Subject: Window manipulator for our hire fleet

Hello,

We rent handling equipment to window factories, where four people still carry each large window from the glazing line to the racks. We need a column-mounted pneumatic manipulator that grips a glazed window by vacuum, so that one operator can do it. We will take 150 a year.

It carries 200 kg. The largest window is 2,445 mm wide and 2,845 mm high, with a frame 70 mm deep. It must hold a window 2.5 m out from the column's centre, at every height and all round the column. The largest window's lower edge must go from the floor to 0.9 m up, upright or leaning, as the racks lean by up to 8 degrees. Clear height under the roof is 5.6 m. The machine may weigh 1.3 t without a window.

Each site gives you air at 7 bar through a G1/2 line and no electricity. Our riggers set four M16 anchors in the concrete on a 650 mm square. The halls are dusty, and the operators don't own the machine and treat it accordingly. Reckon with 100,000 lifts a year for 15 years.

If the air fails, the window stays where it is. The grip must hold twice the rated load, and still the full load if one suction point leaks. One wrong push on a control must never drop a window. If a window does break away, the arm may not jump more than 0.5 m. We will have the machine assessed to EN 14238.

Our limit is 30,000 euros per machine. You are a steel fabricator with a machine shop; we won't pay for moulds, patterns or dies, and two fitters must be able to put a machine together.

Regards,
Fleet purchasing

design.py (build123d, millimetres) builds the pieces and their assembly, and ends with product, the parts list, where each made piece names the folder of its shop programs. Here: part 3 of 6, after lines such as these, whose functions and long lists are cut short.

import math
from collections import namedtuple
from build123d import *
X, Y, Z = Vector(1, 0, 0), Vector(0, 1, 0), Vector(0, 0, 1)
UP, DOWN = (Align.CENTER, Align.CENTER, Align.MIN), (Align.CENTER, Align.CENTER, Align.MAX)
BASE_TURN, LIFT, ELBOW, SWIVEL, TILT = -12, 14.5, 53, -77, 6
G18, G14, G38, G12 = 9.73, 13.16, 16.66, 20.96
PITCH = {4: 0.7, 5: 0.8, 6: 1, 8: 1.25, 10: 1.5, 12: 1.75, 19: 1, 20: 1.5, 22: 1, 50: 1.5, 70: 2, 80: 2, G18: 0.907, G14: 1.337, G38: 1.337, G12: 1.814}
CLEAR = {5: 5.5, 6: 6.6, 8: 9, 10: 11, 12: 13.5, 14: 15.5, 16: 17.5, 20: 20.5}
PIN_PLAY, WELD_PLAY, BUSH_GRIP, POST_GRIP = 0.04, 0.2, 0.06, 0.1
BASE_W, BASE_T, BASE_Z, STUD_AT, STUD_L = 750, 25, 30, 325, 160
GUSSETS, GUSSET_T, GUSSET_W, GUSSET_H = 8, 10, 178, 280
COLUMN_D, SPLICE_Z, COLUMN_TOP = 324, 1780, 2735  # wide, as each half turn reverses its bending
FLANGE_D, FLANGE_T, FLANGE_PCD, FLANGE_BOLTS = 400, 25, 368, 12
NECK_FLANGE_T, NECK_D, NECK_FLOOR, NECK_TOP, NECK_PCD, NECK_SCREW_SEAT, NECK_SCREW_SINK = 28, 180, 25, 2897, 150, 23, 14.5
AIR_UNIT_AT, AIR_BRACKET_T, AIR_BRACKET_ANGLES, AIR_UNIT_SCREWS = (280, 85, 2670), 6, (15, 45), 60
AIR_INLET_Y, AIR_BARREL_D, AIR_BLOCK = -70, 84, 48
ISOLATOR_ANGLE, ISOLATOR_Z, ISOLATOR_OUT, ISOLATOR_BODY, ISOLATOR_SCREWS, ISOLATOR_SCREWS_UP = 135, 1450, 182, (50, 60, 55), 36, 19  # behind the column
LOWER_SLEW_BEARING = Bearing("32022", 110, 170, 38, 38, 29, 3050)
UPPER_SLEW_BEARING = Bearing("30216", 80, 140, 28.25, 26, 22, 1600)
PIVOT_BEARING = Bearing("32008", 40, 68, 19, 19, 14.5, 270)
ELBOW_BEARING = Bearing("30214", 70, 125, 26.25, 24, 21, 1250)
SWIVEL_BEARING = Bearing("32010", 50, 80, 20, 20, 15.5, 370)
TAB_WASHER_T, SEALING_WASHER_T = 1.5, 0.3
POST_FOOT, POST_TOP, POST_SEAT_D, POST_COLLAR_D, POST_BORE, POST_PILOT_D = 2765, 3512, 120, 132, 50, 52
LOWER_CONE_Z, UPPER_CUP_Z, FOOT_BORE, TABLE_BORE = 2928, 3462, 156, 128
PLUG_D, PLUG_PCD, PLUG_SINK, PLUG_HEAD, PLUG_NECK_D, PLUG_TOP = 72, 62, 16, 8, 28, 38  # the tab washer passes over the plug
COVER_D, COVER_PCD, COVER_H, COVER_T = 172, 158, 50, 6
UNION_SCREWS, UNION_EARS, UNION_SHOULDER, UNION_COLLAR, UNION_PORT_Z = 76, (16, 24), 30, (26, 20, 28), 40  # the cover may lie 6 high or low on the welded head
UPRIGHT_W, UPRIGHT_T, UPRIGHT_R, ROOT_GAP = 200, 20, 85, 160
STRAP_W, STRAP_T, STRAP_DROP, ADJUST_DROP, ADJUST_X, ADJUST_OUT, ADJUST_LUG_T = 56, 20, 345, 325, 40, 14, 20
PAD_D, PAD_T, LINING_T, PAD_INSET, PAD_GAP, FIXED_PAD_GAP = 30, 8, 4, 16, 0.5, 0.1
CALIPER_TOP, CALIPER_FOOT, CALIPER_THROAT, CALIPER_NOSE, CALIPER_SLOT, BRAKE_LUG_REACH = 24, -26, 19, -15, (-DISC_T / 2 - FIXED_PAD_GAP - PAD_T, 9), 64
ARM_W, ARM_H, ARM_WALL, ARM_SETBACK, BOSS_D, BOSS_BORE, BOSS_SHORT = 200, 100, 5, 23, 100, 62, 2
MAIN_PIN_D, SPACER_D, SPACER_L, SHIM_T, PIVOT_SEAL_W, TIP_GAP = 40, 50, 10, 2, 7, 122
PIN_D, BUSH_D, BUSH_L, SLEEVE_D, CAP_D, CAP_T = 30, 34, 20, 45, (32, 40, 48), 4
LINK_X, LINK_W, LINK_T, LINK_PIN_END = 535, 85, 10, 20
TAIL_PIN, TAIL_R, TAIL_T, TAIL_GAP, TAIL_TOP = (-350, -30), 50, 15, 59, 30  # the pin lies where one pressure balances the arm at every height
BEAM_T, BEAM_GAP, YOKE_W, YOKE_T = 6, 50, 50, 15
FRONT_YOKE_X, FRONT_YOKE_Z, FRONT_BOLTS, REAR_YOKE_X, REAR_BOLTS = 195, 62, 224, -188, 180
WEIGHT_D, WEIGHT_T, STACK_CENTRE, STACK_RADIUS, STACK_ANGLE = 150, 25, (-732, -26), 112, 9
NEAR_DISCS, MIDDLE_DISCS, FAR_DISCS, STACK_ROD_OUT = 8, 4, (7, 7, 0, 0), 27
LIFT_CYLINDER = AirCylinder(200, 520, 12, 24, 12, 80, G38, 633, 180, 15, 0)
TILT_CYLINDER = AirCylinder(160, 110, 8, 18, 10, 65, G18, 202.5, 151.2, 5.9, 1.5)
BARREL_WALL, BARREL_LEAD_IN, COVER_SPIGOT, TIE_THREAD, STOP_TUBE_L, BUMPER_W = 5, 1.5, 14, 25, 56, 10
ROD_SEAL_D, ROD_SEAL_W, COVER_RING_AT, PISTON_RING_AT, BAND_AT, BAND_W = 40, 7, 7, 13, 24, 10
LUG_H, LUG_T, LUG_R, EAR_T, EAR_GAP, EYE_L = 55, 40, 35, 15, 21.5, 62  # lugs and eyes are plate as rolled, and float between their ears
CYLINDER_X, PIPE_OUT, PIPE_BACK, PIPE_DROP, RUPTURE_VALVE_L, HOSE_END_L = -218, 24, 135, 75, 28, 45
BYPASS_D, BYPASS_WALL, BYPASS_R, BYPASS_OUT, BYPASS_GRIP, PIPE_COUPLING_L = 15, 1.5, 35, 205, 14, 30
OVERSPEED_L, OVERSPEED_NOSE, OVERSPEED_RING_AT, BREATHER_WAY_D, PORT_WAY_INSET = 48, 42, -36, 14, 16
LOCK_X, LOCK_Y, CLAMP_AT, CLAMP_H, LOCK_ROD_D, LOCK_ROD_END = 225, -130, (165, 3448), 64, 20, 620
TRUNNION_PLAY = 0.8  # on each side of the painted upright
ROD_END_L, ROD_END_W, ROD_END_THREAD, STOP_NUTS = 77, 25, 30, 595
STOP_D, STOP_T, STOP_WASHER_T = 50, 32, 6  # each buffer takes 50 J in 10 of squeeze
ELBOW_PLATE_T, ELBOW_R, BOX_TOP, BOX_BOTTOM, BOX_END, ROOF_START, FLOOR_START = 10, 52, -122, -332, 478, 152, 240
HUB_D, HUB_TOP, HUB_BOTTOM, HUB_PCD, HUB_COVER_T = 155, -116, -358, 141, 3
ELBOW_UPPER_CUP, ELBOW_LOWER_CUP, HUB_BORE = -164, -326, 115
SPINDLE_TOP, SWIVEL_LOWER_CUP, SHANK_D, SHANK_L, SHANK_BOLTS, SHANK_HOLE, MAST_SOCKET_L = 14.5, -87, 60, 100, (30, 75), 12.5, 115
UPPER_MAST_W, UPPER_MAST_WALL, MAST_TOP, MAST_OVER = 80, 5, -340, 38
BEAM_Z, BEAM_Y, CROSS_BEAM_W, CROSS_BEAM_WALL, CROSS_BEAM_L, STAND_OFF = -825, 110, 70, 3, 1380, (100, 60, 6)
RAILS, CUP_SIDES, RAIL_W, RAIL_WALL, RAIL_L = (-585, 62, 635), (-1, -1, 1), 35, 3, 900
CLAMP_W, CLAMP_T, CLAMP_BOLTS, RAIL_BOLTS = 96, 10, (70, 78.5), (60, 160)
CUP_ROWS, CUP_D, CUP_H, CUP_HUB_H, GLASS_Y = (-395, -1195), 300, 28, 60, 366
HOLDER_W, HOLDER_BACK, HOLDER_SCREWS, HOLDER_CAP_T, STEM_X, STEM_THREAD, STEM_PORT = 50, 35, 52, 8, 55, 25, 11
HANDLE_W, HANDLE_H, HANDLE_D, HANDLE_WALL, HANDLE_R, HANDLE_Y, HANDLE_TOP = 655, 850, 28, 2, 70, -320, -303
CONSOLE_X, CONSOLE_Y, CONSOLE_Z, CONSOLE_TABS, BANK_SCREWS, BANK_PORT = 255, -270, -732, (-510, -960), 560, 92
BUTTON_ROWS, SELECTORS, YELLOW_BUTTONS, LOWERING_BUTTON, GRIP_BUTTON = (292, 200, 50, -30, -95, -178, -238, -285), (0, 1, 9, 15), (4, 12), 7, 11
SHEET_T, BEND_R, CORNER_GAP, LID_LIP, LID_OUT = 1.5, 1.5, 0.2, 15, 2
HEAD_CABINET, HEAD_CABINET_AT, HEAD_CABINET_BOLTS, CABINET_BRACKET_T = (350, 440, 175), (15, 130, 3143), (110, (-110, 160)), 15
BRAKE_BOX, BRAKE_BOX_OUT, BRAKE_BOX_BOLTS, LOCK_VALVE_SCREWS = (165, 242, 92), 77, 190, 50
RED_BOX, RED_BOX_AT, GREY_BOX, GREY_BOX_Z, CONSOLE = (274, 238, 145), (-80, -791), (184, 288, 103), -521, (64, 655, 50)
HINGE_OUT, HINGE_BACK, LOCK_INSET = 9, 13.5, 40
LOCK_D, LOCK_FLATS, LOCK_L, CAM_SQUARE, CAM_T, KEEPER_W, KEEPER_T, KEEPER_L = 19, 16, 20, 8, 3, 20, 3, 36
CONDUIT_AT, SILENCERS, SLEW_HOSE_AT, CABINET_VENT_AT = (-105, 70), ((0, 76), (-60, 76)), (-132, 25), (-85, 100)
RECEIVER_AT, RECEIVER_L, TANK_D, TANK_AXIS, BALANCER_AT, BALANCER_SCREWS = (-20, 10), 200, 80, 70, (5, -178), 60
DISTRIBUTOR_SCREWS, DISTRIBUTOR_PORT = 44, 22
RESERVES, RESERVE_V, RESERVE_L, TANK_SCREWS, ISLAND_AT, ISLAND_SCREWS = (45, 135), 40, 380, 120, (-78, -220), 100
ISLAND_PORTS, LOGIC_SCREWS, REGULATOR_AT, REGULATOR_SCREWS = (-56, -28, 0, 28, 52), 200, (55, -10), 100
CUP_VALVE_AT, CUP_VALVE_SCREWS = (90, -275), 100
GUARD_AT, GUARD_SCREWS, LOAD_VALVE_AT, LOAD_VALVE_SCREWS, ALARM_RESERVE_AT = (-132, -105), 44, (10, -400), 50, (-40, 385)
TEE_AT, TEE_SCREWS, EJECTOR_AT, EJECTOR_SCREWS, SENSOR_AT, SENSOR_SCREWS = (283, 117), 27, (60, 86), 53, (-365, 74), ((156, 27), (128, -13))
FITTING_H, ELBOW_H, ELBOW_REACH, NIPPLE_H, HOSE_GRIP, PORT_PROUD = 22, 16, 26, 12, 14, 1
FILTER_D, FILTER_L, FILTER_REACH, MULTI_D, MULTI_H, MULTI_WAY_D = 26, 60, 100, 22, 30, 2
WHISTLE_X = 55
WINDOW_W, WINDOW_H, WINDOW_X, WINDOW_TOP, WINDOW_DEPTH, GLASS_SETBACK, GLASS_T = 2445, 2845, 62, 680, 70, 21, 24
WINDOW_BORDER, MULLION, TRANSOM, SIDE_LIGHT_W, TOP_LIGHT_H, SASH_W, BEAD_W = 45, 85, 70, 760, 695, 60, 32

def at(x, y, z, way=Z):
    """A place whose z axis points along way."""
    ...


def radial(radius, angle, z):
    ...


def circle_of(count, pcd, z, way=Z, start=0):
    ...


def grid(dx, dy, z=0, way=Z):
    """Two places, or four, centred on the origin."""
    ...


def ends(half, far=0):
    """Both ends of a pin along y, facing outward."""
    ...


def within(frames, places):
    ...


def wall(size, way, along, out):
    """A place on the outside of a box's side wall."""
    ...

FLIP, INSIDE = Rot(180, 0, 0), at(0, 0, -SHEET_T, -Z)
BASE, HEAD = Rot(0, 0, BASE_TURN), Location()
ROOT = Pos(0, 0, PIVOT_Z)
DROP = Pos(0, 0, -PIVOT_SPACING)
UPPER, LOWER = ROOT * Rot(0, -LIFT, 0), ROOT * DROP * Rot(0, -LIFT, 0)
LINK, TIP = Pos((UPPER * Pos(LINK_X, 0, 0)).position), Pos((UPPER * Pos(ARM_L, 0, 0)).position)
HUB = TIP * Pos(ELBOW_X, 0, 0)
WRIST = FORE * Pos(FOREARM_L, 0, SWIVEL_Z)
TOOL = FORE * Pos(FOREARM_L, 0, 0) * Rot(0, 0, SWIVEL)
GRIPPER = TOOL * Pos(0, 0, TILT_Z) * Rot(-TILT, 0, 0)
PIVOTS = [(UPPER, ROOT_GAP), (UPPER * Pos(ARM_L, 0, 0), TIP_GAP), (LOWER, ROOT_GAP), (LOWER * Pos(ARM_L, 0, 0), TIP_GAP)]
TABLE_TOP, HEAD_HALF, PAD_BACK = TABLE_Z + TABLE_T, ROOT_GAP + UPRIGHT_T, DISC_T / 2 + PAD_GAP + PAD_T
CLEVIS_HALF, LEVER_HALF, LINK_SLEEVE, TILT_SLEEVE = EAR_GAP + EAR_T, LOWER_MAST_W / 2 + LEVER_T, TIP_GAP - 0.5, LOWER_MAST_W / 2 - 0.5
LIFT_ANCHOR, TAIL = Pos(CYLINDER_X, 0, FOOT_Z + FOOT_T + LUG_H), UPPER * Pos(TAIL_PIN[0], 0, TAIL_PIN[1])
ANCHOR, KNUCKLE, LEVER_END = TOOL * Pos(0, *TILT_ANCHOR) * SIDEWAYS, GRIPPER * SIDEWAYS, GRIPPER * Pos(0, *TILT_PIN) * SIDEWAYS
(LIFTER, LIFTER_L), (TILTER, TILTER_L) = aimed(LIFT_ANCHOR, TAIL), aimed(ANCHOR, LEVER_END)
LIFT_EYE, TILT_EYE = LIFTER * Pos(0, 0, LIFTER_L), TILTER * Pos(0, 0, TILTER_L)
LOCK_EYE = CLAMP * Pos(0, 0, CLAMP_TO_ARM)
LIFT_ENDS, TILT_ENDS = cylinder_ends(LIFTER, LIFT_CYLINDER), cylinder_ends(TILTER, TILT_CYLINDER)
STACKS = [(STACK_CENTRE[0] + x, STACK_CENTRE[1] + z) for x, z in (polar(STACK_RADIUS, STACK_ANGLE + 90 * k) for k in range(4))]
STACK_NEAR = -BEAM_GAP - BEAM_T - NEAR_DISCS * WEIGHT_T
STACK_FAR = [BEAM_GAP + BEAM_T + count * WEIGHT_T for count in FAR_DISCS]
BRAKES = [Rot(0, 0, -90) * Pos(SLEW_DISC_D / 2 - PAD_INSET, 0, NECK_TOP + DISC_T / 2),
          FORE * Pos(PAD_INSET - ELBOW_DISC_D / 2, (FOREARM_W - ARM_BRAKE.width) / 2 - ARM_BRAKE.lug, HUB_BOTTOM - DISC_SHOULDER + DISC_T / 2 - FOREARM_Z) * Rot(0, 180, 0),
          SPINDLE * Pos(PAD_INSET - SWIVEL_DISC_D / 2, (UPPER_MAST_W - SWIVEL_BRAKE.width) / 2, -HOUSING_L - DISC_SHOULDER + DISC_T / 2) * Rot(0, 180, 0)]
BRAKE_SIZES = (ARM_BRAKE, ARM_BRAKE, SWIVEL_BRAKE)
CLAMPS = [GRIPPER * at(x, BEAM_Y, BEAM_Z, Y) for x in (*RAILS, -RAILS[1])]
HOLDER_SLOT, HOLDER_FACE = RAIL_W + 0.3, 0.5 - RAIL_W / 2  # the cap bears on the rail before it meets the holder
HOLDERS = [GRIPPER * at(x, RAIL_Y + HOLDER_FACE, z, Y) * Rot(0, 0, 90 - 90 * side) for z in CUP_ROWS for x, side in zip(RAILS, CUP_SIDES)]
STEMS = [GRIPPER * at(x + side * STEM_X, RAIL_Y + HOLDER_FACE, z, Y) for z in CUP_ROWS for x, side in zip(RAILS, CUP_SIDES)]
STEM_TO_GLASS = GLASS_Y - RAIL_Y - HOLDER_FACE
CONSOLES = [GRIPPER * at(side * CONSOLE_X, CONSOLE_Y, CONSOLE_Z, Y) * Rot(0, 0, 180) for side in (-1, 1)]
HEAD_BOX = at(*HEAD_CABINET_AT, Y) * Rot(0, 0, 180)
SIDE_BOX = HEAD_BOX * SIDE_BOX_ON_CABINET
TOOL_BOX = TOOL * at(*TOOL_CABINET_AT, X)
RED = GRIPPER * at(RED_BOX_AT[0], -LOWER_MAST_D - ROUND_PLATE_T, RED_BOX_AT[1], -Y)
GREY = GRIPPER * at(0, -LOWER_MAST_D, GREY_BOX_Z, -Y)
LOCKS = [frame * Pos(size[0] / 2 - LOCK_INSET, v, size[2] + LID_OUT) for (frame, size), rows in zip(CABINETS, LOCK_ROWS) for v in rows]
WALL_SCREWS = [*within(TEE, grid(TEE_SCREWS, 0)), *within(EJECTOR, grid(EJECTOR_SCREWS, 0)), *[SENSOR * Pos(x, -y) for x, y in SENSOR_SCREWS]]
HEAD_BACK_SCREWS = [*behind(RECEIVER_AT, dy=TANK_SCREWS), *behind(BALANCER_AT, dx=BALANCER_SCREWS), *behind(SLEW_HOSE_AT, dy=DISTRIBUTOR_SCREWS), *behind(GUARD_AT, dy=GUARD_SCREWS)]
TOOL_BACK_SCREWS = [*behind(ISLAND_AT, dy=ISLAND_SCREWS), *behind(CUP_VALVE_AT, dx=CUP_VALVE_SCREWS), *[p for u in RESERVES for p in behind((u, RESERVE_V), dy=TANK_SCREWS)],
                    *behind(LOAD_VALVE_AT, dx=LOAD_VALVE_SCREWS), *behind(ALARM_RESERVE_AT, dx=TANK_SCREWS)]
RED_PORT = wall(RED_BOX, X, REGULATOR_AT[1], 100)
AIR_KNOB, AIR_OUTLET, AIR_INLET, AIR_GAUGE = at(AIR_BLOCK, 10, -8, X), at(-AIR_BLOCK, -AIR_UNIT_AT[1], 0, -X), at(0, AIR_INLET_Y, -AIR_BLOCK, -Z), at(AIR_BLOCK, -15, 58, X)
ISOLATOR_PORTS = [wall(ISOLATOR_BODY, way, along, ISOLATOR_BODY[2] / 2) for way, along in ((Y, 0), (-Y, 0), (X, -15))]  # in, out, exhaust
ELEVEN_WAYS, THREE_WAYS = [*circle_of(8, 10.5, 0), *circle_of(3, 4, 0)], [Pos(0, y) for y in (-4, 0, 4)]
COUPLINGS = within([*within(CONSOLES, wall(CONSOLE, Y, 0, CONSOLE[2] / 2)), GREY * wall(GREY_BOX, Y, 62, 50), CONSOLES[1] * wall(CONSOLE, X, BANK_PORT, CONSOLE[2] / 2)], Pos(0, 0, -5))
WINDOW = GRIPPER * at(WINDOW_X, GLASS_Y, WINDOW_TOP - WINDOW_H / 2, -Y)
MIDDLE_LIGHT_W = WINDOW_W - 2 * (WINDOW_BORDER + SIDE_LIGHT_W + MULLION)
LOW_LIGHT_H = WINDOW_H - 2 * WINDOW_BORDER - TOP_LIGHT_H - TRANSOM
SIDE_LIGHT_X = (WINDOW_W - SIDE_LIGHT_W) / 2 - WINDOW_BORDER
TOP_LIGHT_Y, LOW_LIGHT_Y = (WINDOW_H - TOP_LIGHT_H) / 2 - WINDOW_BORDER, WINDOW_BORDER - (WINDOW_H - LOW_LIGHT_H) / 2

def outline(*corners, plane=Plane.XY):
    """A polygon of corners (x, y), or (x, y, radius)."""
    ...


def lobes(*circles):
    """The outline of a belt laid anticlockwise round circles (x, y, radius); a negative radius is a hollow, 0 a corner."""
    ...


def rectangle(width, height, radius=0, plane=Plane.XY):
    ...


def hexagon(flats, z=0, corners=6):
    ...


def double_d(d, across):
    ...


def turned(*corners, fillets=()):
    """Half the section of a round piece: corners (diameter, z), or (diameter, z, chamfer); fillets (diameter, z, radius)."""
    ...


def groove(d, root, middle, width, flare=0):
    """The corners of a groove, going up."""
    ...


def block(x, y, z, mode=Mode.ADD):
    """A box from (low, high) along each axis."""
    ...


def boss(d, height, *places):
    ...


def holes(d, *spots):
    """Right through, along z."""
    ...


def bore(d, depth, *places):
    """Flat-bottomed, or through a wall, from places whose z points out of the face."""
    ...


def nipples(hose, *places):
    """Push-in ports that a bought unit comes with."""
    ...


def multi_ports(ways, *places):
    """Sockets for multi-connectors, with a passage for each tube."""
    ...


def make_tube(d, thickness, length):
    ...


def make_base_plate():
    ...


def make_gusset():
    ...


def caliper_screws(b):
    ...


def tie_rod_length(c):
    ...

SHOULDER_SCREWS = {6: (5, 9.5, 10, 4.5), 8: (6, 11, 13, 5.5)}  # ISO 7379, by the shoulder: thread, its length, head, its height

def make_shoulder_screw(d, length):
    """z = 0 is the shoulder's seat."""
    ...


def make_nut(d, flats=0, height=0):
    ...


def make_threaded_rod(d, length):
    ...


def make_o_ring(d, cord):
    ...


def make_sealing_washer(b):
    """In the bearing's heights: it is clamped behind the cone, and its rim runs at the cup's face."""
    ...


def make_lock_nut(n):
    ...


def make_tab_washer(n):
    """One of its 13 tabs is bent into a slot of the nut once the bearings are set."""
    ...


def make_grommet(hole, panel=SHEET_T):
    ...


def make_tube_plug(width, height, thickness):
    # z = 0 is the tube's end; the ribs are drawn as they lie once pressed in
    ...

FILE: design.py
def make_rod_end_ball():
    with BuildPart() as ball:
        Sphere(17.45)
        Box(40, 40, ROD_END_W, mode=Mode.INTERSECT)
        revolve(turned((0, -ROD_END_W / 2), (21.4, -ROD_END_W / 2), (20, 0.7 - ROD_END_W / 2), (20, ROD_END_W / 2), (0, ROD_END_W / 2)), mode=Mode.SUBTRACT)
    return ball.part


# ---------------------------------------------------------------- Bought air parts; valve units and tanks are outlines with their ports and feet

def make_fitting(thread, hose):
    flats = max(hose + 6, math.ceil(thread) + 3)
    with BuildPart() as fitting:
        extrude(hexagon(flats), 6)
        revolve(turned((0, -7), (thread, -7, 0.6), (thread, 0), (hose + 5.5, 0), (hose + 5.5, FITTING_H - 3), (hose + 3, FITTING_H - 3), (hose + 3, FITTING_H), (0, FITTING_H)))
        bore(hose, HOSE_GRIP, Pos(0, 0, FITTING_H))
        Hole(min(hose / 3, 4))
    return fitting.part


def make_elbow_fitting(thread, hose):
    mouth = at(ELBOW_REACH, 0, ELBOW_H, X)
    with BuildPart() as fitting:
        extrude(hexagon(hose + 7), 5)
        revolve(turned((0, -7), (thread, -7, 0.6), (thread, 0), (hose + 6.5, 0), (hose + 6.5, ELBOW_H + hose / 2 + 4, 2), (0, ELBOW_H + hose / 2 + 4)))
        boss(hose + 5, ELBOW_REACH, at(0, 0, ELBOW_H, X))
        bore(hose, HOSE_GRIP, mouth)
        bore(min(0.6 * hose, 7.5), ELBOW_REACH, mouth)
        bore(0.7 * hose, 7 + ELBOW_H + 0.4 * hose, at(0, 0, -7, -Z))
    return fitting.part


def make_cup_filter():
    """A swivel elbow with a filter in its leg."""
    mouth = at(FILTER_REACH, 0, ELBOW_H, X)
    with BuildPart() as unit:
        add(make_elbow_fitting(G14, 12))
        boss(FILTER_D, FILTER_L, at(ELBOW_REACH - 4, 0, ELBOW_H, X))
        boss(18, FILTER_REACH - ELBOW_REACH, at(ELBOW_REACH, 0, ELBOW_H, X))
        extrude(at(ELBOW_REACH + FILTER_L - 14, 0, ELBOW_H, X) * hexagon(FILTER_D + 1), 10)
        bore(12, HOSE_GRIP, mouth)
        bore(8, FILTER_REACH - ELBOW_REACH + 5, mouth)
    return unit.part


def make_multi_connector(ways, angled=False):
    """A keyed insert with a passage for each tube, in a captive screw sleeve whose hexagon stands outside the box."""
    mouth, top = (at(ELBOW_REACH, 0, MULTI_H, X), MULTI_H + 12) if angled else (Pos(0, 0, MULTI_H), MULTI_H)
    with BuildPart() as connector:
        revolve(turned((0, -10), (MULTI_D, -10, 0.6), (MULTI_D, top, 1.5), (0, top)))
        extrude(hexagon(27, 8), 9)
        if angled:
            boss(19, ELBOW_REACH, at(0, 0, MULTI_H, X))
            bore(MULTI_WAY_D, ELBOW_REACH, *[way * mouth for way in ways])
        bore(14, HOSE_GRIP, mouth)
        bore(MULTI_WAY_D + 0.2, MULTI_H + 12, *within(at(0, 0, -10, -Z), ways))
    return connector.part


def make_rupture_valve():
    """Its poppet stays open to the balancer's flow, and shuts against the rush from a burst hose."""
    with BuildPart() as valve:
        extrude(hexagon(22), RUPTURE_VALVE_L)
        boss(G38, 9, FLIP)
        bore(G38, 11, Pos(0, 0, RUPTURE_VALVE_L))
        Hole(5)
    return valve.part


def make_pipe_coupling():
    """ISO 8434-1: its nut swages a cutting ring onto the pipe."""
    with BuildPart() as coupling:
        extrude(hexagon(24), 8)
        revolve(turned((0, -9), (G38, -9, 0.6), (G38, 0), (22, 0), (22, PIPE_COUPLING_L), (0, PIPE_COUPLING_L)))
        extrude(hexagon(27, PIPE_COUPLING_L), -17)
        bore(BYPASS_D, BYPASS_GRIP, Pos(0, 0, PIPE_COUPLING_L))
        Hole(5)
    return coupling.part


def make_overspeed_valve():
    """A cartridge, drawn at rest: the chamber breathes through its side holes and its nose, and the pipe's port is shut."""
    way, nose = -PORT_PROUD - BARREL_WALL - PORT_WAY_INSET, BREATHER_WAY_D - 0.3
    with BuildPart() as valve:
        extrude(hexagon(27), OVERSPEED_L - 22)
        revolve(turned((0, -OVERSPEED_NOSE), (nose, -OVERSPEED_NOSE, 1), *groove(nose, nose - 3, OVERSPEED_RING_AT, 2.6), (nose, way - 7), (12, way - 7), (12, -9), (G38, -9, 0.6), (G38, 0),
                       (22, 0), (22, OVERSPEED_L), (0, OVERSPEED_L)))
        extrude(hexagon(27, OVERSPEED_L), -17)
        bore(BYPASS_D, BYPASS_GRIP, Pos(0, 0, OVERSPEED_L))
        bore(10, OVERSPEED_L - 12, Pos(0, 0, OVERSPEED_L))
        bore(8.5, OVERSPEED_NOSE, at(0, 0, -OVERSPEED_NOSE, -Z))
        bore(5.5, 5, *[radial(7, 90 * k, way) for k in range(4)])
    return valve.part


TILT_VALVE_PORTS = [at(-11, y, ELBOW_H + 6, -X) for y in (-8, 8)]  # tap on its own hose, pilot from the other's


def make_tilt_valve():
    """A banjo in the cylinder's port; its needle stands on top, through a lock nut."""
    with BuildPart() as valve:
        add(make_elbow_fitting(G18, 8))
        block((-11, -5), (-15, 15), (ELBOW_H - 2, ELBOW_H + 14))
        boss(20, 16, Pos(0, 0, ELBOW_H + 7))
        extrude(hexagon(12, ELBOW_H + 23), 4)
        boss(6, 12, Pos(0, 0, ELBOW_H + 23))
        nipples(6, *TILT_VALVE_PORTS)
    return valve.part


def make_isolator():
    """Shut, it exhausts all that lies behind it, and a padlock goes through its knob and its lug."""
    width, height, depth = ISOLATOR_BODY
    with BuildPart() as valve:
        extrude(rectangle(width, height, 4), depth)
        block((-8, 8), (-height / 2 - 16, 0), (depth - 4, depth))
        bore(G38, 11, *ISOLATOR_PORTS)
        bore(10, height, ISOLATOR_PORTS[0])
        bore(8, 12, Pos(0, 0, depth))
        holes(CLEAR[6], *within(Pos(0, ISOLATOR_SCREWS_UP), grid(ISOLATOR_SCREWS, 0)))
        holes(8, (0, -height / 2 - 8))
    return valve.part

def make_isolator_knob():
    """Drawn open."""
    eye = ISOLATOR_BODY[1] / 2 + 8
    with BuildPart() as knob:
        revolve(turned((0, -10), (8, -10), (8, 0), (22, 0), (22, 8), (0, 8)))
        extrude(Pos(0, 0, 8) * lobes((0, 0, 12), (eye, 0, 8)), 4)
        extrude(rectangle(12, 48, 5, Plane.XY.offset(8)), 20)
        holes(8, (eye, 0))
    return knob.part


def make_hose_end():
    """A barbed stem under a crimped ferrule."""
    with BuildPart() as end:
        extrude(hexagon(22), 8)
        revolve(turned((0, -9), (G38, -9, 0.6), (G38, 12), (22, 12), (22, HOSE_END_L, 1), (0, HOSE_END_L)))
        Hole(4)
    return end.part


def make_whistle():
    with BuildPart() as whistle:
        extrude(hexagon(14), 6)
        revolve(turned((0, -9), (G18, -9, 0.6), (G18, 0), (13, 0), (13, 28, 1), (0, 28)))
        bore(5, 33, at(0, 0, -9, -Z))
        block((1, 7), (-7, 7), (11, 15), Mode.SUBTRACT)
    return whistle.part


def make_lift_pipe():
    """A crimped hose end: out of the port, back along the cover and down."""
    mouth = (PIPE_BACK, PIPE_DROP, PIPE_OUT)
    with BuildPart() as pipe:
        with BuildLine() as path:
            FilletPolyline((0, 0, 0), (0, 0, PIPE_OUT), (PIPE_BACK, 0, PIPE_OUT), mouth, radius=14)
        with BuildSketch():
            Circle(8)
            Circle(4, mode=Mode.SUBTRACT)
        sweep(path=path.line)
        add(make_nut(10, 22, 8))
        add(Pos(0, 0, -9) * make_tube(G38, G38 / 2 - 5, 9))
        add(at(*mouth, -Y) * make_tube(22, 4, 45))
    return pipe.part


def make_vent_filter():
    with BuildPart() as vent:
        extrude(hexagon(20), 6)
        revolve(turned((0, -9), (G38, -9), (G38, 0), (19, 0), (19, 28, 2), (0, 28)))
        boss(15, 48, at(0, 0, 17, Y))
        bore(10, 32, at(0, 0, -9, -Z))
        bore(7, 48, at(0, 48, 17, Y))
    return vent.part


def make_silencer():
    with BuildPart() as silencer:
        revolve(turned((8, -8), (G38, -8), (G38, 0), (26, 0), (26, 38), (10, 54), (0, 54), (0, 36), (8, 36)))
    return silencer.part


def make_safety_valve():
    with BuildPart() as valve:
        revolve(turned((6, -9), (G14, -9, 0.6), (G14, 0), (16, 0), (16, 26), (6, 26), (6, 29), (14, 29), (14, 35, 1), (0, 35), (0, 8), (6, 8)))
        extrude(hexagon(17), 8)
        bore(4, 4, *[radial(8, 90 * k, 15) for k in range(4)])
    return valve.part


def make_inlet_coupling():
    with BuildPart() as coupling:
        revolve(turned((0, -10), (G12, -10), (G12, 0), (28, 0), (28, 45, 2), (22, 45), (19, 95), (0, 95)))
        extrude(hexagon(30), 10)
        Hole(4)
    return coupling.part


def make_gauge():
    with BuildPart() as gauge:
        revolve(turned((0, -10), (G14, -10), (G14, 0), (18, 0), (18, 5), (52, 5, 2), (52, 30), (44, 30), (44, 25), (0, 25)))
        block((-3, 17), (-1, 1), (26.5, 27.5))
        boss(4, 3, Pos(0, 0, 25))
    return gauge.part


def make_gauge_dial():
    with BuildPart() as dial:
        add(Pos(0, 0, 25) * make_tube(44, 19.5, 1))
        with Locations((0, 0, 26)), PolarLocations(18, 11, -45, 270, endpoint=True):
            Box(4, 0.8, 0.6, mode=Mode.SUBTRACT)
    return dial.part


def make_air_unit():
    """Filter and pressure booster: two barrels along y with their tie screws, a ribbed valve block, and the filter's drain under it."""
    top = COLUMN_TOP + NECK_FLANGE_T - AIR_UNIT_AT[2]
    with BuildPart() as unit:
        boss(AIR_BARREL_D, 340, at(0, -170, 0, Y))
        for end in ends(160):
            extrude(end * Rot(0, 0, 22.5) * hexagon(94, corners=8), 12)
            boss(70, 16, end)
            boss(9, 17, *within(end, circle_of(4, AIR_BARREL_D - 1, 0, start=45)))
            bore(4, 3, *within(end, circle_of(4, AIR_BARREL_D - 1, 17, start=45)))
        boss(10, 320, *within(at(0, -160, 0, Y), circle_of(4, AIR_BARREL_D - 1, 0, start=45)))
        block((-AIR_BLOCK, AIR_BLOCK), (-45, 45), (-AIR_BLOCK, top))
        block((-AIR_BLOCK, 20), (-105, -45), (-AIR_BLOCK, 20))
        for z in (50, 62, 74):
            block((-AIR_BLOCK, AIR_BLOCK), (-53, 53), (z, z + 5))
        boss(22, 22, at(30, -10, -AIR_BLOCK, -Z))
        bore(8, 16, *grid(0, AIR_UNIT_SCREWS, top))
        bore(G38, 12, AIR_OUTLET)
        bore(G12, 14, AIR_INLET)
        bore(G14, 13, AIR_GAUGE)
        bore(8, 12, AIR_KNOB)
    return unit.part


def make_air_unit_knob():
    with BuildPart() as knob:
        revolve(turned((0, -10), (8, -10), (8, 0), (24, 0), (24, 20), (0, 20)))
        extrude(hexagon(36, 20, corners=10), 40)
    return knob.part


def make_union_body():
    """It rides on its stem's bearing alone, clear of the cover at z = 0; two shoulder screws in wide holes only take it round."""
    (under, over), (collar, low, high) = UNION_EARS, UNION_COLLAR
    with BuildPart() as body:
        extrude(rectangle(44, UNION_SCREWS + 14, 10, Plane.XY.offset(under)), over - under)
        extrude(rectangle(44, 40, 8, Plane.XY.offset(under)), UNION_PORT_Z + 20 - under)
        bore(18.1, UNION_PORT_Z + 14, FLIP)
        bore(collar + 0.1, high - low, Pos(0, 0, high))
        bore(G38, 10, at(22, 0, UNION_PORT_Z, X))
        bore(9, 22, at(22, 0, UNION_PORT_Z, X))
        holes(7, *grid(0, UNION_SCREWS))
    return body.part


def make_union_stem():
    seat = POST_TOP + PLUG_TOP - TABLE_TOP - COVER_H
    with BuildPart() as stem:
        revolve(turned((0, seat - 10), (G38, seat - 10), (G38, seat), (18, seat), *groove(18, 14, UNION_PORT_Z, 10), (18, UNION_PORT_Z + 13), (0, UNION_PORT_Z + 13)))
        extrude(hexagon(22, seat), 9)
        boss(UNION_COLLAR[0], UNION_COLLAR[2] - UNION_COLLAR[1], Pos(0, 0, UNION_COLLAR[1]))
        bore(9, UNION_PORT_Z + 15 - seat, at(0, 0, seat - 10, -Z))
        bore(7, 20, at(10, 0, UNION_PORT_Z, X))
    return stem.part


def make_brake_cylinder(b):
    with BuildPart() as body:
        extrude(rectangle(b.body, b.body, 8), b.length)
        with Locations(*within([Rot(0, 0, 90 * k) for k in range(4)], [Pos(b.body / 2, k * b.screws / 4, 9) for k in (-1, 0, 1)])):
            Box(10, b.screws / 6, b.length - 27, align=UP, mode=Mode.SUBTRACT)
        holes(CLEAR[b.screw], *grid(b.screws, b.screws))
        bore(16.1, 40, FLIP)
        bore(0.7 * b.bore, 1.5, Pos(0, 0, b.length))
        bore(G18, 9, at(0, b.body / 2, b.port, Y))
    return body.part


def make_brake_rod():
    shoulder = PAD_BACK - CALIPER_TOP
    with BuildPart() as rod:
        revolve(turned((10, shoulder), (PAD_D, shoulder), (PAD_D, -1), (16, -1), (16, 40), (0, 40), (0, shoulder + 16), (10, shoulder + 16)))
    return rod.part


def make_brake_pad():
    with BuildPart() as pad:
        revolve(turned((0, -12), (10, -12, 0.6), (10, 0), (PAD_D, 0), (PAD_D, PAD_T - LINING_T), (0, PAD_T - LINING_T)))
        extrude(hexagon(5, -12), 5, mode=Mode.SUBTRACT)
    return pad.part


def make_brake_lining():
    with BuildPart() as lining:
        revolve(turned((0, PAD_T - LINING_T), (PAD_D, PAD_T - LINING_T), (PAD_D, PAD_T, 0.5), (0, PAD_T)))
    return lining.part


def make_rod_clamp():
    upright = ROOT_GAP + LOCK_Y
    with BuildPart() as clamp:
        extrude(rectangle(STOP_D, STOP_D, 6), CLAMP_H / 2, both=True)
        boss(38, upright - TRUNNION_PLAY, at(0, 0, 0, -Y))
        boss(PIN_D - PIN_PLAY, upright + UPRIGHT_T + TRUNNION_PLAY, at(0, 0, 0, -Y))
        Hole(LOCK_ROD_D / 2 + 0.05)
        bore(10, 24, at(0, -upright - UPRIGHT_T - TRUNNION_PLAY, 0, -Y))
        bore(G18, 9, at(25, 0, 0, X))
    return clamp.part


def tank_ports(length):
    """Top, bottom, and the receiver's two side ports, which point up and down."""
    axis = TANK_AXIS - SHEET_T
    return [at(0, length / 2, axis, Y), at(0, -length / 2, axis, -Y), at(-TANK_D / 2 - 14, 10, axis, Y), at(TANK_D / 2 + 14, -10, axis, -Y)]


def make_tank(length, hoses):
    """The valve units and tanks stand on z = 0, on the sheet that carries them."""
    axis = TANK_AXIS - SHEET_T
    with BuildPart() as tank:
        boss(TANK_D, length, at(0, -length / 2, axis, Y))
        fillet(tank.edges().filter_by(GeomType.CIRCLE), 25)
        with Locations(*grid(0, TANK_SCREWS)):
            Box(36, 20, axis, align=UP)
        if hoses[2]:
            block((-TANK_D / 2 - 24, TANK_D / 2 + 24), (-10, 10), (axis - 11, axis + 11))
            bore(G14, 12, tank_ports(length)[1])
        for hose, port in zip(hoses, tank_ports(length)):
            if hose:
                nipples(hose, port)
        bore(6, 14, *grid(0, TANK_SCREWS, 0, -Z))
    return tank.part


ALARM_PORTS = [at(-46, y, 30, -X) for y in (15, 35)]  # in through its check valve, out


def make_alarm_reserve():
    with BuildPart() as tank:
        add(make_tank(RECEIVER_L, (0, 0, 0, 0)))
        block((-46, 0), (5, 45), (20, TANK_AXIS))
        nipples(6, *ALARM_PORTS)
    return tank.part


BALANCER_FLOOR = 5 - HEAD_CABINET[1] / 2 - BALANCER_AT[1]
BALANCER_EXHAUSTS = [at(u - BALANCER_AT[0], BALANCER_FLOOR, w - SHEET_T, -Y) for u, w in SILENCERS]
BALANCER_PORTS = [at(RECEIVER_AT[0] + TANK_D / 2 + 14 - BALANCER_AT[0], 38, TANK_AXIS - SHEET_T, Y), at(-70, 38, 105, Y), at(80, 0, TANK_AXIS - SHEET_T, X)]  # supply, pilot, cylinder
BALANCER_TAPS = [at(-85, -12, 12, -X), at(-85, -12, 32, -X), at(-75, 38, 30, Y)]  # pilot, the blocking valve's signal, cylinder


def make_balancer():
    with BuildPart() as unit:
        block((-85, 80), (BALANCER_FLOOR, 38), (0, 90))
        block((-85, -15), (-32, 38), (90, 120))
        boss(60, 22, Pos(-50, 3, 120))
        boss(44, 30, Pos(45, 0, 90))
        for hose, port in zip((12, 6), BALANCER_PORTS):
            nipples(hose, port)
        nipples(6, *BALANCER_TAPS)
        bore(G38, 11, *BALANCER_EXHAUSTS, BALANCER_PORTS[2])
        bore(6, 14, *grid(BALANCER_SCREWS, 0, 0, -Z))
    return unit.part


DISTRIBUTOR_PORTS = [at(-8, 30, DISTRIBUTOR_PORT, Y), at(8, 30, DISTRIBUTOR_PORT, Y), at(-17, 0, DISTRIBUTOR_PORT, -X), at(0, -30, DISTRIBUTOR_PORT, -Y)]  # signal, elbow brake, lock valve, pilot guard


def make_distributor():
    with BuildPart() as unit:
        Box(34, 60, 34, align=UP)
        nipples(6, *DISTRIBUTOR_PORTS)
        bore(G18, 9, FLIP)
        bore(6, 14, *grid(0, DISTRIBUTOR_SCREWS, 0, -Z))
    return unit.part


GUARD_PORTS = [at(0, -30, 12, -Y), at(0, -30, 32, -Y), at(0, 30, DISTRIBUTOR_PORT, Y)]  # sense, out, in


def make_pilot_guard():
    with BuildPart() as unit:
        Box(30, 60, 44, align=UP)
        boss(22, 24, Pos(0, 0, 44))
        nipples(6, *GUARD_PORTS)
        bore(6, 14, *grid(0, GUARD_SCREWS, 0, -Z))
    return unit.part


LOAD_VALVE_PORTS = [at(-36, 15, 15, Y), at(25, 15, 25, Y), at(-30, 15, 45, Y)]  # sense, out, in


def make_load_valve():
    with BuildPart() as unit:
        Box(88, 30, 54, align=UP)
        boss(22, 24, Pos(-14, 0, 54), Pos(12, 0, 54))
        nipples(6, *LOAD_VALVE_PORTS)
        bore(6, 14, *grid(LOAD_VALVE_SCREWS, 0, 0, -Z))
    return unit.part


LOCK_VALVE_PORTS = [at(-12, SLEW_HOSE_AT[1], 40, -X), at(0, 40, 50 - SHEET_T, Y)]


def make_lock_valve():
    with BuildPart() as unit:
        Box(24, 80, 60, align=UP)
        boss(20, 18, at(0, -40, 40, -Y))
        nipples(6, *LOCK_VALVE_PORTS)
        bore(6, 14, *grid(0, LOCK_VALVE_SCREWS, 0, -Z))
    return unit.part


ISLAND_TOP = [at(u, 70, w, Y) for w in (30, TANK_AXIS - SHEET_T) for u in ISLAND_PORTS[:3]]  # tilt, supply, pilot; grip A, brake, ejector
ISLAND_BOTTOM = [at(u, -70, TANK_AXIS - SHEET_T, -Y) for u in ISLAND_PORTS]  # three multi-tubes, tilt, release
ISLAND_TAPS = [at(ISLAND_PORTS[3], 70, TANK_AXIS - SHEET_T, Y), at(ISLAND_PORTS[3], 70, 30, Y), at(ISLAND_PORTS[4], 70, 30, Y), at(ISLAND_PORTS[4], -70, 15, -Y)]  # grip B, alarm, cylinder tap in and out


def make_valve_island():
    with BuildPart() as unit:
        Box(136, 140, 82, align=UP)
        with Locations((0, 0, 82)), GridLocations(22, 0, 6, 1):
            Box(19, 110, 28, align=UP)
        for hose, port in zip((8, 8, 6, 6, 6, 8, 14, 14, 14, 8, 6), ISLAND_TOP + ISLAND_BOTTOM):
            nipples(hose, port)
        nipples(6, *ISLAND_TAPS)
        bore(6, 14, *grid(0, ISLAND_SCREWS, 0, -Z))
    return unit.part


TEE_PORTS = [at(-22, 0, z, -X) for z in (10, 26, 42)]  # swivel brake, arm brakes, signal


def make_brake_tee():
    with BuildPart() as unit:
        Box(44, 22, 52, align=UP)
        nipples(6, *TEE_PORTS)
        bore(6, 14, *grid(TEE_SCREWS, 0, 0, -Z))
    return unit.part


EJECTOR_PORTS = [at(-50, 4, 25, -X), at(35, 0, 34), at(10, 0, 34)]  # air, two vacuum ports


def make_ejector():
    with BuildPart() as unit:
        Box(100, 36, 34, align=UP)
        boss(18, 40, Pos(-14, 0, 34), Pos(-36, 0, 34))
        nipples(8, *EJECTOR_PORTS)
        bore(6, 14, *grid(EJECTOR_SCREWS, 0, 0, -Z))
    return unit.part


CUP_VALVE_PORTS = [at(u - CUP_VALVE_AT[0], way.Y * 25, TANK_AXIS - SHEET_T, way) for way in (Y, -Y) for u in RESERVES]  # two reserves, two manifolds
CUP_VALVE_PILOT, CUP_VALVE_TAPS = at(-55, -25, 25, -Y), [at(-30, y, 120, -X) for y in (10, -10)]


def make_cup_valve():
    with BuildPart() as unit:
        Box(130, 50, 90, align=UP)
        Box(60, 50, 130, align=UP)
        nipples(12, *CUP_VALVE_PORTS)
        nipples(6, CUP_VALVE_PILOT, *CUP_VALVE_TAPS)
        bore(6, 14, *grid(CUP_VALVE_SCREWS, 0, 0, -Z))
    return unit.part


SENSOR_PORTS = [*[at(170, y, 12, X) for y in (27, 45, -11)], *[Pos(x, 60, 24) for x in (140, 118)]]  # grip A and B, feed, vacuum A and B


def make_vacuum_sensor():
    with BuildPart() as unit:
        extrude(outline((-16, -14), (100, -14), (110, -24), (170, -24), (170, 68), (110, 68), (100, 14), (-16, 14)), 24)
        nipples(6, *SENSOR_PORTS)
        bore(G14, 12, FLIP)
        bore(G18, 10, at(WHISTLE_X, 0, 0, -Z))
        bore(6, 14, *[at(x, y, 0, -Z) for x, y in SENSOR_SCREWS])
    return unit.part


REGULATOR_PORT = Pos(-REGULATOR_AT[0] - SHEET_T, -REGULATOR_AT[1], -SHEET_T) * RED_PORT


def make_regulators():
    side = REGULATOR_PORT.position.X
    with BuildPart() as unit:
        Box(40, REGULATOR_SCREWS + 20, 4, align=UP)
        block((-120, side - 4), (-25, 25), (0, 50))
        block((side - 24, side), (-15, 15), (10, 115))
        for x in (-85, -10):
            boss(56, 40, Pos(x, 0, 50))
            boss(30, 35, Pos(x, 0, 90))
        multi_ports(THREE_WAYS, REGULATOR_PORT)
        holes(CLEAR[6], *grid(0, REGULATOR_SCREWS))
    return unit.part


LOGIC_PORT = Pos(0, 0, -SHEET_T) * GREY.inverse() * COUPLINGS[2]


def make_logic_block():
    with BuildPart() as unit:
        Box(40, LOGIC_SCREWS + 20, 4, align=UP)
        Box(156, 160, 30, align=UP)
        block((46, 78), (80, LOGIC_PORT.position.Y), (0, 66))
        with Locations((0, 0, 30)), GridLocations(36, 50, 4, 3):
            Box(28, 40, 36, align=UP)
        multi_ports(ELEVEN_WAYS, LOGIC_PORT)
        holes(CLEAR[5], *grid(0, LOGIC_SCREWS))
    return unit.part


BANK = (CONSOLE[0] - 10, CONSOLE[1] - 10, CONSOLE[2] + LID_OUT - 2 * SHEET_T)
BANK_PORTS = [wall(BANK, way, along, CONSOLE[2] / 2 - SHEET_T) for way, along in ((Y, 0), (X, BANK_PORT))]


def make_button_bank():
    with BuildPart() as bank:
        Box(*BANK, align=UP)
        bore(22, 13, *[at(0, v, 0, -Z) for v in BUTTON_ROWS])
        multi_ports(ELEVEN_WAYS, *BANK_PORTS)
        bore(6, 14, *grid(0, BANK_SCREWS, BANK[2]))
    return bank.part


def make_button(selector=False, shrouded=False):
    with BuildPart() as button:
        revolve(turned((0, -11), (22, -11), (22, 0), (29, 0), (29, 10, 1.5), (23, 10), (23, 15, 1.5), (0, 15)))
        if selector:
            extrude(rectangle(30, 7, 3, Plane.XY.offset(15)), 16)
        if shrouded:
            revolve(turned((25, 8), (29, 8), (29, 19, 0.5), (25, 19)))
    return button.part


def make_cup_pad():
    """z = 0 is the glass."""
    with BuildPart() as pad:
        revolve(turned((CUP_D - 16, 0), (CUP_D, 0), (CUP_D, 3), (CUP_D - 30, 14), (CUP_D - 30, 22, 2), (CUP_D - 56, 22), (CUP_D - 62, 18), (130, 18), (110, CUP_H),
                       (12, CUP_H), (12, 8), (CUP_D - 44, 8)))
    return pad.part


def make_cup_hub():
    top = CUP_H + CUP_HUB_H
    with BuildPart() as hub:
        revolve(turned((12, CUP_H), (104, CUP_H), (104, CUP_H + 14, 2), (66, CUP_H + 14), (66, top - 16), (44, top), (20, top), (20, top - STEM_THREAD - 3), (12, top - STEM_THREAD - 3)))
        boss(13, 7, *circle_of(4, 85, CUP_H + 14, start=45))
    return hub.part


# ---------------------------------------------------------------- Door fittings

def make_hinge_leaf():
    with BuildPart() as leaf:
        boss(12, 20, Pos(0, 0, -20))
        extrude(outline((0, 0), (4, 2), (HINGE_OUT, 2), (HINGE_OUT, 16), (HINGE_OUT - 3, 16), plane=Plane.XY.offset(-20)), 20)
        boss(6, 14, Pos())
    return leaf.part


def make_hinge_knuckle():
    with BuildPart() as knuckle:
        boss(12, 20, Pos())
        block((0, HINGE_OUT - LID_OUT), (-10, 0), (0, 20))
        bore(6.1, 15, FLIP)
    return knuckle.part


def make_lock_body():
    with BuildPart() as body:
        revolve(turned((0, 0), (26, 0), (26, 5, 2), (0, 5)))
        extrude(double_d(LOCK_D, LOCK_FLATS), -LOCK_L)
        holes(13.1, (0, 0))
    return body.part


def make_lock_plug():
    """With its key."""
    with BuildPart() as plug:
        revolve(turned((6, -LOCK_L - 0.2), (13, -LOCK_L - 0.2), (13, 5.1), (16, 5.1), (16, 7), (0, 7), (0, -6), (6, -6)))
        extrude(rectangle(22, 26, 6, Plane(at(-2, 0, 19, X))), 4)
        extrude(rectangle(CAM_SQUARE, CAM_SQUARE, plane=Plane.XY.offset(-LOCK_L - 0.2)), 0.2 - CAM_T)
        bore(6, CAM_T, at(0, 0, -LOCK_L - CAM_T, -Z))
    return plug.part


def make_lock_cam():
    with BuildPart() as cam:
        extrude(lobes((0, 0, 9), (0, -26, 8)), CAM_T)
        extrude(rectangle(CAM_SQUARE + 0.1, CAM_SQUARE + 0.1), CAM_T, mode=Mode.SUBTRACT)
    return cam.part


# ---------------------------------------------------------------- The window: z = 0 is the glass on the cups' side

def make_window_frame():
    with BuildPart() as frame:
        with BuildSketch(Plane.XY.offset(GLASS_SETBACK)):
            Rectangle(WINDOW_W, WINDOW_H)
            for x, width in ((-SIDE_LIGHT_X, SIDE_LIGHT_W), (0, MIDDLE_LIGHT_W), (SIDE_LIGHT_X, SIDE_LIGHT_W)):
                for y, height in ((TOP_LIGHT_Y, TOP_LIGHT_H), (LOW_LIGHT_Y, LOW_LIGHT_H)):
                    with Locations((x, y)):
                        Rectangle(width, height, mode=Mode.SUBTRACT)
        extrude(amount=-WINDOW_DEPTH)
    return frame.part


def make_window_ring(width, height, face, proud):
    with BuildPart() as ring:
        with BuildSketch(Plane.XY.offset(-GLASS_T - 8)):
            Rectangle(width, height)
            Rectangle(width - 2 * face, height - 2 * face, mode=Mode.SUBTRACT)
        extrude(amount=GLASS_T + 8 + proud)
    return ring.part


def make_pane(width, height, inset):
    with BuildPart() as pane:
        Box(width - 2 * inset, height - 2 * inset, GLASS_T, align=DOWN)
    return pane.part


# ---------------------------------------------------------------- The parts list, and the words of the order of assembly

S235, S355, C45, CRMO, DC01, STAINLESS, ALUMINIUM = "mild steel S235", "structural steel S355", "steel C45", "alloy steel 42CrMo4", "steel DC01", "stainless steel 304", "aluminium 6061-T6"
DISC_STEEL = "stainless steel 420"
YELLOW, BLUE, ORANGE, LIGHT_GREY, ZINC, BRIGHT, BLACK = "#f2e000 paint", "#1b2488 paint", "#d63a22 paint", "#c9c9c4 paint", "zinc steel", "steel", "black rubber"
pieces, places, bodies, joins = {}, {}, {"column": []}, []


def copies(name, shape, where):
    places[name] = [where] if isinstance(where, Location) else where
    return [place * shape for place in places[name]]


def made(name, shape, material, finish, where, **more):
    pieces[name] = {"folder": name.lower().replace(" ", "_"), "material": material, "finish": finish, **more}
    return copies(name, shape, where)


def bought(name, shape, sold_as, where, **more):
    pieces[name] = {"bought": sold_as, **more}
    return copies(name, shape, where)


def point(place, x=0, y=0, z=0):
    return [round(v, 3) for v in (place * Pos(x, y, z)).position]


def heading(place, way=Z):
    return [round(v, 6) for v in (place * Pos(way)).position - place.position]


def thread(male, d, depth, *mouths):
    """From places whose z points out of the face, or out of the head."""
    return [{"male": male, "d": d, "pitch": PITCH[d], "from": point(mouth), "to": point(mouth, z=-depth)} for mouth in mouths or [Pos()]]


def unit(grams, *threads, material=ALUMINIUM, finish="aluminium"):
    return {"material": material, "finish": finish, "grams": grams, "threads": sum(threads, [])}


def brass(grams, *threads):
    return unit(grams, *threads, material="brass CW617N", finish="chrome")


def steel(grams, *threads, finish=BRIGHT):
    return unit(grams, *threads, material=C45, finish=finish)


RUBBER, POLYURETHANE, OUTER, INNER = {"material": "rubber", "finish": BLACK}, {"material": "TPU", "finish": "#8a8a84 plastic"}, True, False


def named(text):
    """ "Bush" is every copy, "Bush-3" one, "Bush-1..4" four; commas make a list."""
    found = []
    for word in text.split(", "):
        name, _, numbers = word.partition("-")
        first, _, last = (numbers or f"1..{len(places[name])}").partition("..")
        found += [f"{name}-{n}" for n in range(int(first), int(last or first) + 1)]
    return found


def place_of(copy):
    name, _, number = copy.partition("-")
    return places[name][int(number or 1) - 1]


def belong(body, text, **joined):
    mine = named(text)
    bodies.setdefault(body, []).extend(mine)
    for kind, partners in joined.items():
        join(kind, text, partners)
    return mine


def join(kind, text, partners):
    """Shares the longer list out evenly over the shorter."""
    mine, theirs = named(text), named(partners)
    count = max(len(mine), len(theirs))
    joins.extend([mine[k * len(mine) // count], theirs[k * len(theirs) // count], kind] for k in range(count))


def put(body, text, travel=40, way=Z, frame=None, **joined):
    """Each copy comes from way, in its own coordinates or in frame's; those that come from one side share a step."""
    steps = {}
    for copy in belong(body, text, **joined):
        side = heading(frame or place_of(copy), way)
        steps.setdefault(tuple(side), {"put": [], "from": side, "travel": travel})["put"].append(copy)
    return list(steps.values())


def put_round(body, text, *moves):
    """Each copy comes by several moves, given from its place outward in its own coordinates."""
    return [{"put": [copy], "path": [heading(place_of(copy), move) for move in moves]} for copy in belong(body, text)]


def put_pair(bodies_of, first, second, travel=40, way=Z, **joined):
    """The two parts of bought units; the first part takes the join."""
    return [{"put": list(pair), "from": heading(place_of(pair[0]), way), "travel": travel} for pair in zip(belong(bodies_of[0], first, **joined), belong(bodies_of[1], second))]


def group(name, steps, travel=60, way=Z, frame=HEAD, **move):
    """Built aside, then brought in."""
    steps = sum(steps, [])
    return [*[s for s in steps if "group" in s], {"group": name, "steps": [s for s in steps if "group" not in s]},
            {"put": ["@" + name], **(move or {"from": heading(frame, way), "travel": travel})}]


def span(name, k, count):
    """The k-th lot of count copies, from 0."""
    return f"{name}-{k * count + 1}..{(k + 1) * count}"


if __name__ == "__main__":
    ACROSS, ARMS, ROOTS, TIPS, LINKS = at(0, 0, 0, Y), [UPPER, LOWER], [ROOT, ROOT * DROP], [TIP, TIP * DROP], [LINK, LINK * DROP]
    FLANGE_SPOTS = [BASE * Rot(0, 0, 360 * k / FLANGE_BOLTS) * Pos(FLANGE_PCD / 2, 0) for k in range(FLANGE_BOLTS)]
    STUDS = within(BASE, grid(2 * STUD_AT, 2 * STUD_AT))
    STUD_FACES = [*within(STUDS, at(0, 0, BASE_Z, -Z)), *within(STUDS, Pos(0, 0, BASE_Z + BASE_T))]
    STACK_ENDS = [*[UPPER * at(x, STACK_NEAR, z, -Y) for x, z in STACKS], *[UPPER * at(x, y, z, Y) for (x, z), y in zip(STACKS, STACK_FAR)]]
    STACK_RODS = [far - STACK_NEAR + 2 * STACK_ROD_OUT for far in STACK_FAR]
    LAYERS = [*[(n * WEIGHT_T - BEAM_GAP, Y, STACKS) for n in range(MIDDLE_DISCS)], *[(-BEAM_GAP - BEAM_T - n * WEIGHT_T, -Y, STACKS) for n in range(NEAR_DISCS)],
              *[(BEAM_GAP + BEAM_T + n * WEIGHT_T, Y, STACKS[:2]) for n in range(FAR_DISCS[0])]]
    ADJUSTERS = within([ROOT * Rot(0, 0, angle) * Pos(0, HEAD_HALF + ADJUST_OUT, -ADJUST_DROP) for angle in (180, 0)], [Rot(0, 90, 0), Rot(0, -90, 0)])
    YOKES = [UPPER * Pos(FRONT_YOKE_X, 0, FRONT_YOKE_Z), UPPER * at(FRONT_YOKE_X, 0, -ARM_H / 2, -Z), UPPER * Pos(REAR_YOKE_X, 0, TAIL_TOP), UPPER * at(REAR_YOKE_X, 0, TAIL_PIN[1] - TAIL_R, -Z)]
    YOKE_HOLES = [within(yoke, grid(0, bolts, YOKE_T)) for yoke, bolts in zip(YOKES, (FRONT_BOLTS, FRONT_BOLTS, REAR_BOLTS, REAR_BOLTS))]
    LOWER_SLEW, UPPER_SLEW = at(0, 0, LOWER_CONE_Z + LOWER_SLEW_BEARING.width, -Z), Pos(0, 0, UPPER_CUP_Z)
    LOOSE_CUP, LOOSE_CONE = "cup of taper roller bearing", "cone of taper roller bearing"  # the lower cones go warm onto their shafts, before these meet the cups
    PIVOT_FACES = [place for frame, gap in PIVOTS for place in within(frame, ends(gap))]
    PIVOT_SEATS = within(PIVOT_FACES, Pos(0, 0, -SPACER_L - PIVOT_BEARING.width))
    ELBOW_SEATS = within(HUB, [at(0, 0, ELBOW_LOWER_CUP, -Z), Pos(0, 0, ELBOW_UPPER_CUP)])
    SWIVEL_SEATS = within(WRIST, [at(0, 0, SWIVEL_LOWER_CUP, -Z), Pos(0, 0, -SWIVEL_BEARING.width)])
    SLEW_WASHER, ELBOW_WASHER, ON_WASHER = BASE * UPPER_SLEW * Pos(0, 0, UPPER_SLEW_BEARING.width), ELBOW_SEATS[1] * Pos(0, 0, ELBOW_BEARING.width) * Rot(0, 0, ELBOW), Pos(0, 0, TAB_WASHER_T)
    LUG_FACES = [place * at(x, b.width / 2 + b.lug, z, Y) for place, b in zip(BRAKES, BRAKE_SIZES) for x, z in caliper_screws(b)]
    ON_CALIPERS, PADS = within(BRAKES, Pos(0, 0, CALIPER_TOP)), within(BRAKES, at(0, 0, PAD_BACK, -Z)) + within(BRAKES, Pos(0, 0, CALIPER_SLOT[0]))
    TRUNNION = at(CLAMP_AT[0], -ROOT_GAP, CLAMP_AT[1], -Y)
    CAPS = [*within(ROOTS, ends(HEAD_HALF + STRAP_T, SHIM_T)), *within([LIFTER, ANCHOR], ends(CLEVIS_HALF)), *within(TAIL, ends(TAIL_GAP + TAIL_T)), *within([KNUCKLE, LEVER_END], ends(LEVER_HALF)),
            TRUNNION * Pos(0, 0, UPRIGHT_T + TRUNNION_PLAY)]
    LARGE_CAPS, SMALL_CAPS = within(TIPS, ends(TIP_GAP + ELBOW_PLATE_T, SHIM_T)), within(LINKS, ends(TIP_GAP + LINK_T))

    BUSHES = [*within([LIFT_ANCHOR, TILTER, LIFT_EYE, TILT_EYE], ends(0)), *within(within(ARMS, Pos(LINK_X, 0, 0)), ends(LINK_SLEEVE - BUSH_L)), *within(KNUCKLE, ends(TILT_SLEEVE - BUSH_L)),
              *within([LIFT_ENDS[1], TILT_ENDS[1]], Pos(0, 0, ROD_SEAL_W + 0.3)), TRUNNION]
    LIFT_PLATES, TILT_PLATES = within(LIFT_ENDS, FLIP), within(TILT_ENDS, FLIP)
    LIFT_TIES, TILT_TIES = (within(plates, grid(2 * c.tie_at, 2 * c.tie_at, c.plate)) for plates, c in ((LIFT_PLATES, LIFT_CYLINDER), (TILT_PLATES, TILT_CYLINDER)))
    LOCK_ROD, LOCK_STUD, MID_LUG = LOCK_EYE * FLIP, LOWER * at(LOCK_X, LOCK_Y, 0, -Y), at(0, LUG_T / 2, 0, -Y)
    SHANK_FACES = [TOOL * at(0, way.Y * UPPER_MAST_W / 2, MAST_TOP - drop, way) for way in (-Y, Y) for drop in SHANK_BOLTS]
    HANDLE_FOOT, HANDLE_HEAD = GRIPPER * Pos(0, HANDLE_Y, HANDLE_TOP - HANDLE_H), GRIPPER * Pos(0, HANDLE_Y, HANDLE_TOP)
    RAIL_PLATES, ON_SHEET = within(CLAMPS, Pos(0, 0, CROSS_BEAM_W)), Pos(0, 0, SHEET_T)
    RAIL_STRAPS, HOLDER_CAPS = within(RAIL_PLATES[:3], grid(0, RAIL_BOLTS[1], CLAMP_T + RAIL_W)), within(HOLDERS, at(0, 0, -RAIL_W / 2 - HOLDER_FACE, -Z))
    CUPS, CAMS = within(STEMS, at(0, 0, STEM_TO_GLASS, -Z)), within(LOCKS, Pos(0, 0, -LOCK_L - 0.2 - CAM_T))
    KEEPERS = within(LOCKS, Pos(LOCK_INSET - SHEET_T, 0, KEEPER_T - LOCK_L) * Rot(0, 180, 0))
    SHEET_SCREWS = [*within(HEAD_BOX, HEAD_BACK_SCREWS), *within(SIDE_BOX * INSIDE, [*grid(0, BRAKE_BOX_BOLTS), *grid(0, LOCK_VALVE_SCREWS)]), *within(TOOL_BOX, TOOL_BACK_SCREWS + WALL_SCREWS),
                    *within(RED * Pos(*REGULATOR_AT), grid(0, REGULATOR_SCREWS, SHEET_T + 4)),
                    *within(CONSOLES, grid(0, BANK_SCREWS, CONSOLE[2] + LID_OUT)), *within(HUB, circle_of(3, HUB_PCD, HUB_TOP + HUB_COVER_T)), *within(CAMS, FLIP)]
    TOP_LIGHTS, LOW_LIGHTS = (within(WINDOW * Pos(0, y), grid(2 * SIDE_LIGHT_X, 0)) for y in (TOP_LIGHT_Y, LOW_LIGHT_Y))
    TOP_MIDDLE, LOW_MIDDLE = WINDOW * Pos(0, TOP_LIGHT_Y), WINDOW * Pos(0, LOW_LIGHT_Y)

    def bearing_part(name, b, maker, share, where, sold_as="taper roller bearing"):
        return bought(name, maker(b), f"{sold_as} {b.name}", where, material="bearing steel 100Cr6", finish=BRIGHT, grams=round(share * b.grams))

    def sealing_washer(name, b, where):
        return bought(name, make_sealing_washer(b), f"Nilos ring {b.name} AV", where, material=DC01, finish=ZINC)

    def shoulder_screw(name, d, length, where):
        size, tail, *_ = SHOULDER_SCREWS[d]
        return bought(name, make_shoulder_screw(d, length), f"shoulder screw {d} x {length}, M{size}, 12.9", where, material=CRMO, finish="blackened steel", threads=thread(OUTER, size, tail))

    def spring_brake(b):
        return f"spring brake actuator {b.bore}x10, {b.newtons} N by spring, released by air at 6 bar"

    def brake_cylinder(name, b, where):
        return bought(name, make_brake_cylinder(b), spring_brake(b), where, **unit(b.grams, thread(INNER, G18, 9, at(0, b.body / 2, b.port, Y))))

    def brake_rod(name, b, where):
        return bought(name, make_brake_rod(), spring_brake(b), where, **steel(120, thread(INNER, 10, 16, at(0, 0, PAD_BACK - CALIPER_TOP, -Z))))

    def lock_nut(name, n, washer):
        return bought(name, make_lock_nut(n), f"lock nut KM{n.number}", washer * ON_WASHER, **steel(n.grams, thread(INNER, n.d, n.h, FLIP)))

    def tab_washer(name, n, washer):
        return bought(name, make_tab_washer(n), f"tab washer MB{n.number}", washer, **steel(n.grams // 9))

    def o_ring(name, d, cord, where):
        return bought(name, make_o_ring(d, cord), f"ORING {d}x{cord}", where)

    def fitting(name, port, size, hose, where, maker=make_fitting, kind="fitting"):
        return bought(name, maker(port, hose), f"push-in {kind} R{size} with thread sealant, for hose {hose}", where, **brass(3 * hose, thread(OUTER, port, 7)))

    def grommet(name, hole, where, panel=SHEET_T):
        return bought(name, make_grommet(hole, panel), f"NBR grommet for hole {hole}", where, **RUBBER)

    def tube_plug(name, width, height, thickness, where):
        return bought(name, make_tube_plug(width, height, thickness), f"ribbed plug for tube {width} x {height} x {thickness}", where, material="LDPE", finish="black plastic")

    def window(name, shape, finish, grams, where):
        return bought(name, shape, "glazed aluminium window", where, material="glass" if finish == "clear" else ALUMINIUM, finish=finish, grams=grams, prop=True)

    def tie_threads(c):
        return thread(OUTER, c.tie, TIE_THREAD, FLIP, Pos(0, 0, tie_rod_length(c)))

    def feet(dx, dy):
        return thread(INNER, 6, 14, *grid(dx, dy, 0, -Z))

    assembly = Compound(children=[
        *bought("Floor stud", make_threaded_rod(16, STUD_L), f"ROD M16x{STUD_L}", within(STUDS, Pos(0, 0, STUD_L))),  # Floor stud
        *made("Base plate", make_base_plate(), S355, BLUE, BASE * Pos(0, 0, BASE_Z)),  # Base plate
        *made("Gusset", make_gusset(), S355, BLUE, [BASE * Rot(0, 0, 360 * k / GUSSETS) * at(COLUMN_D / 2, GUSSET_T / 2, BASE_Z + BASE_T, -Y) for k in range(GUSSETS)]),  # Gusset
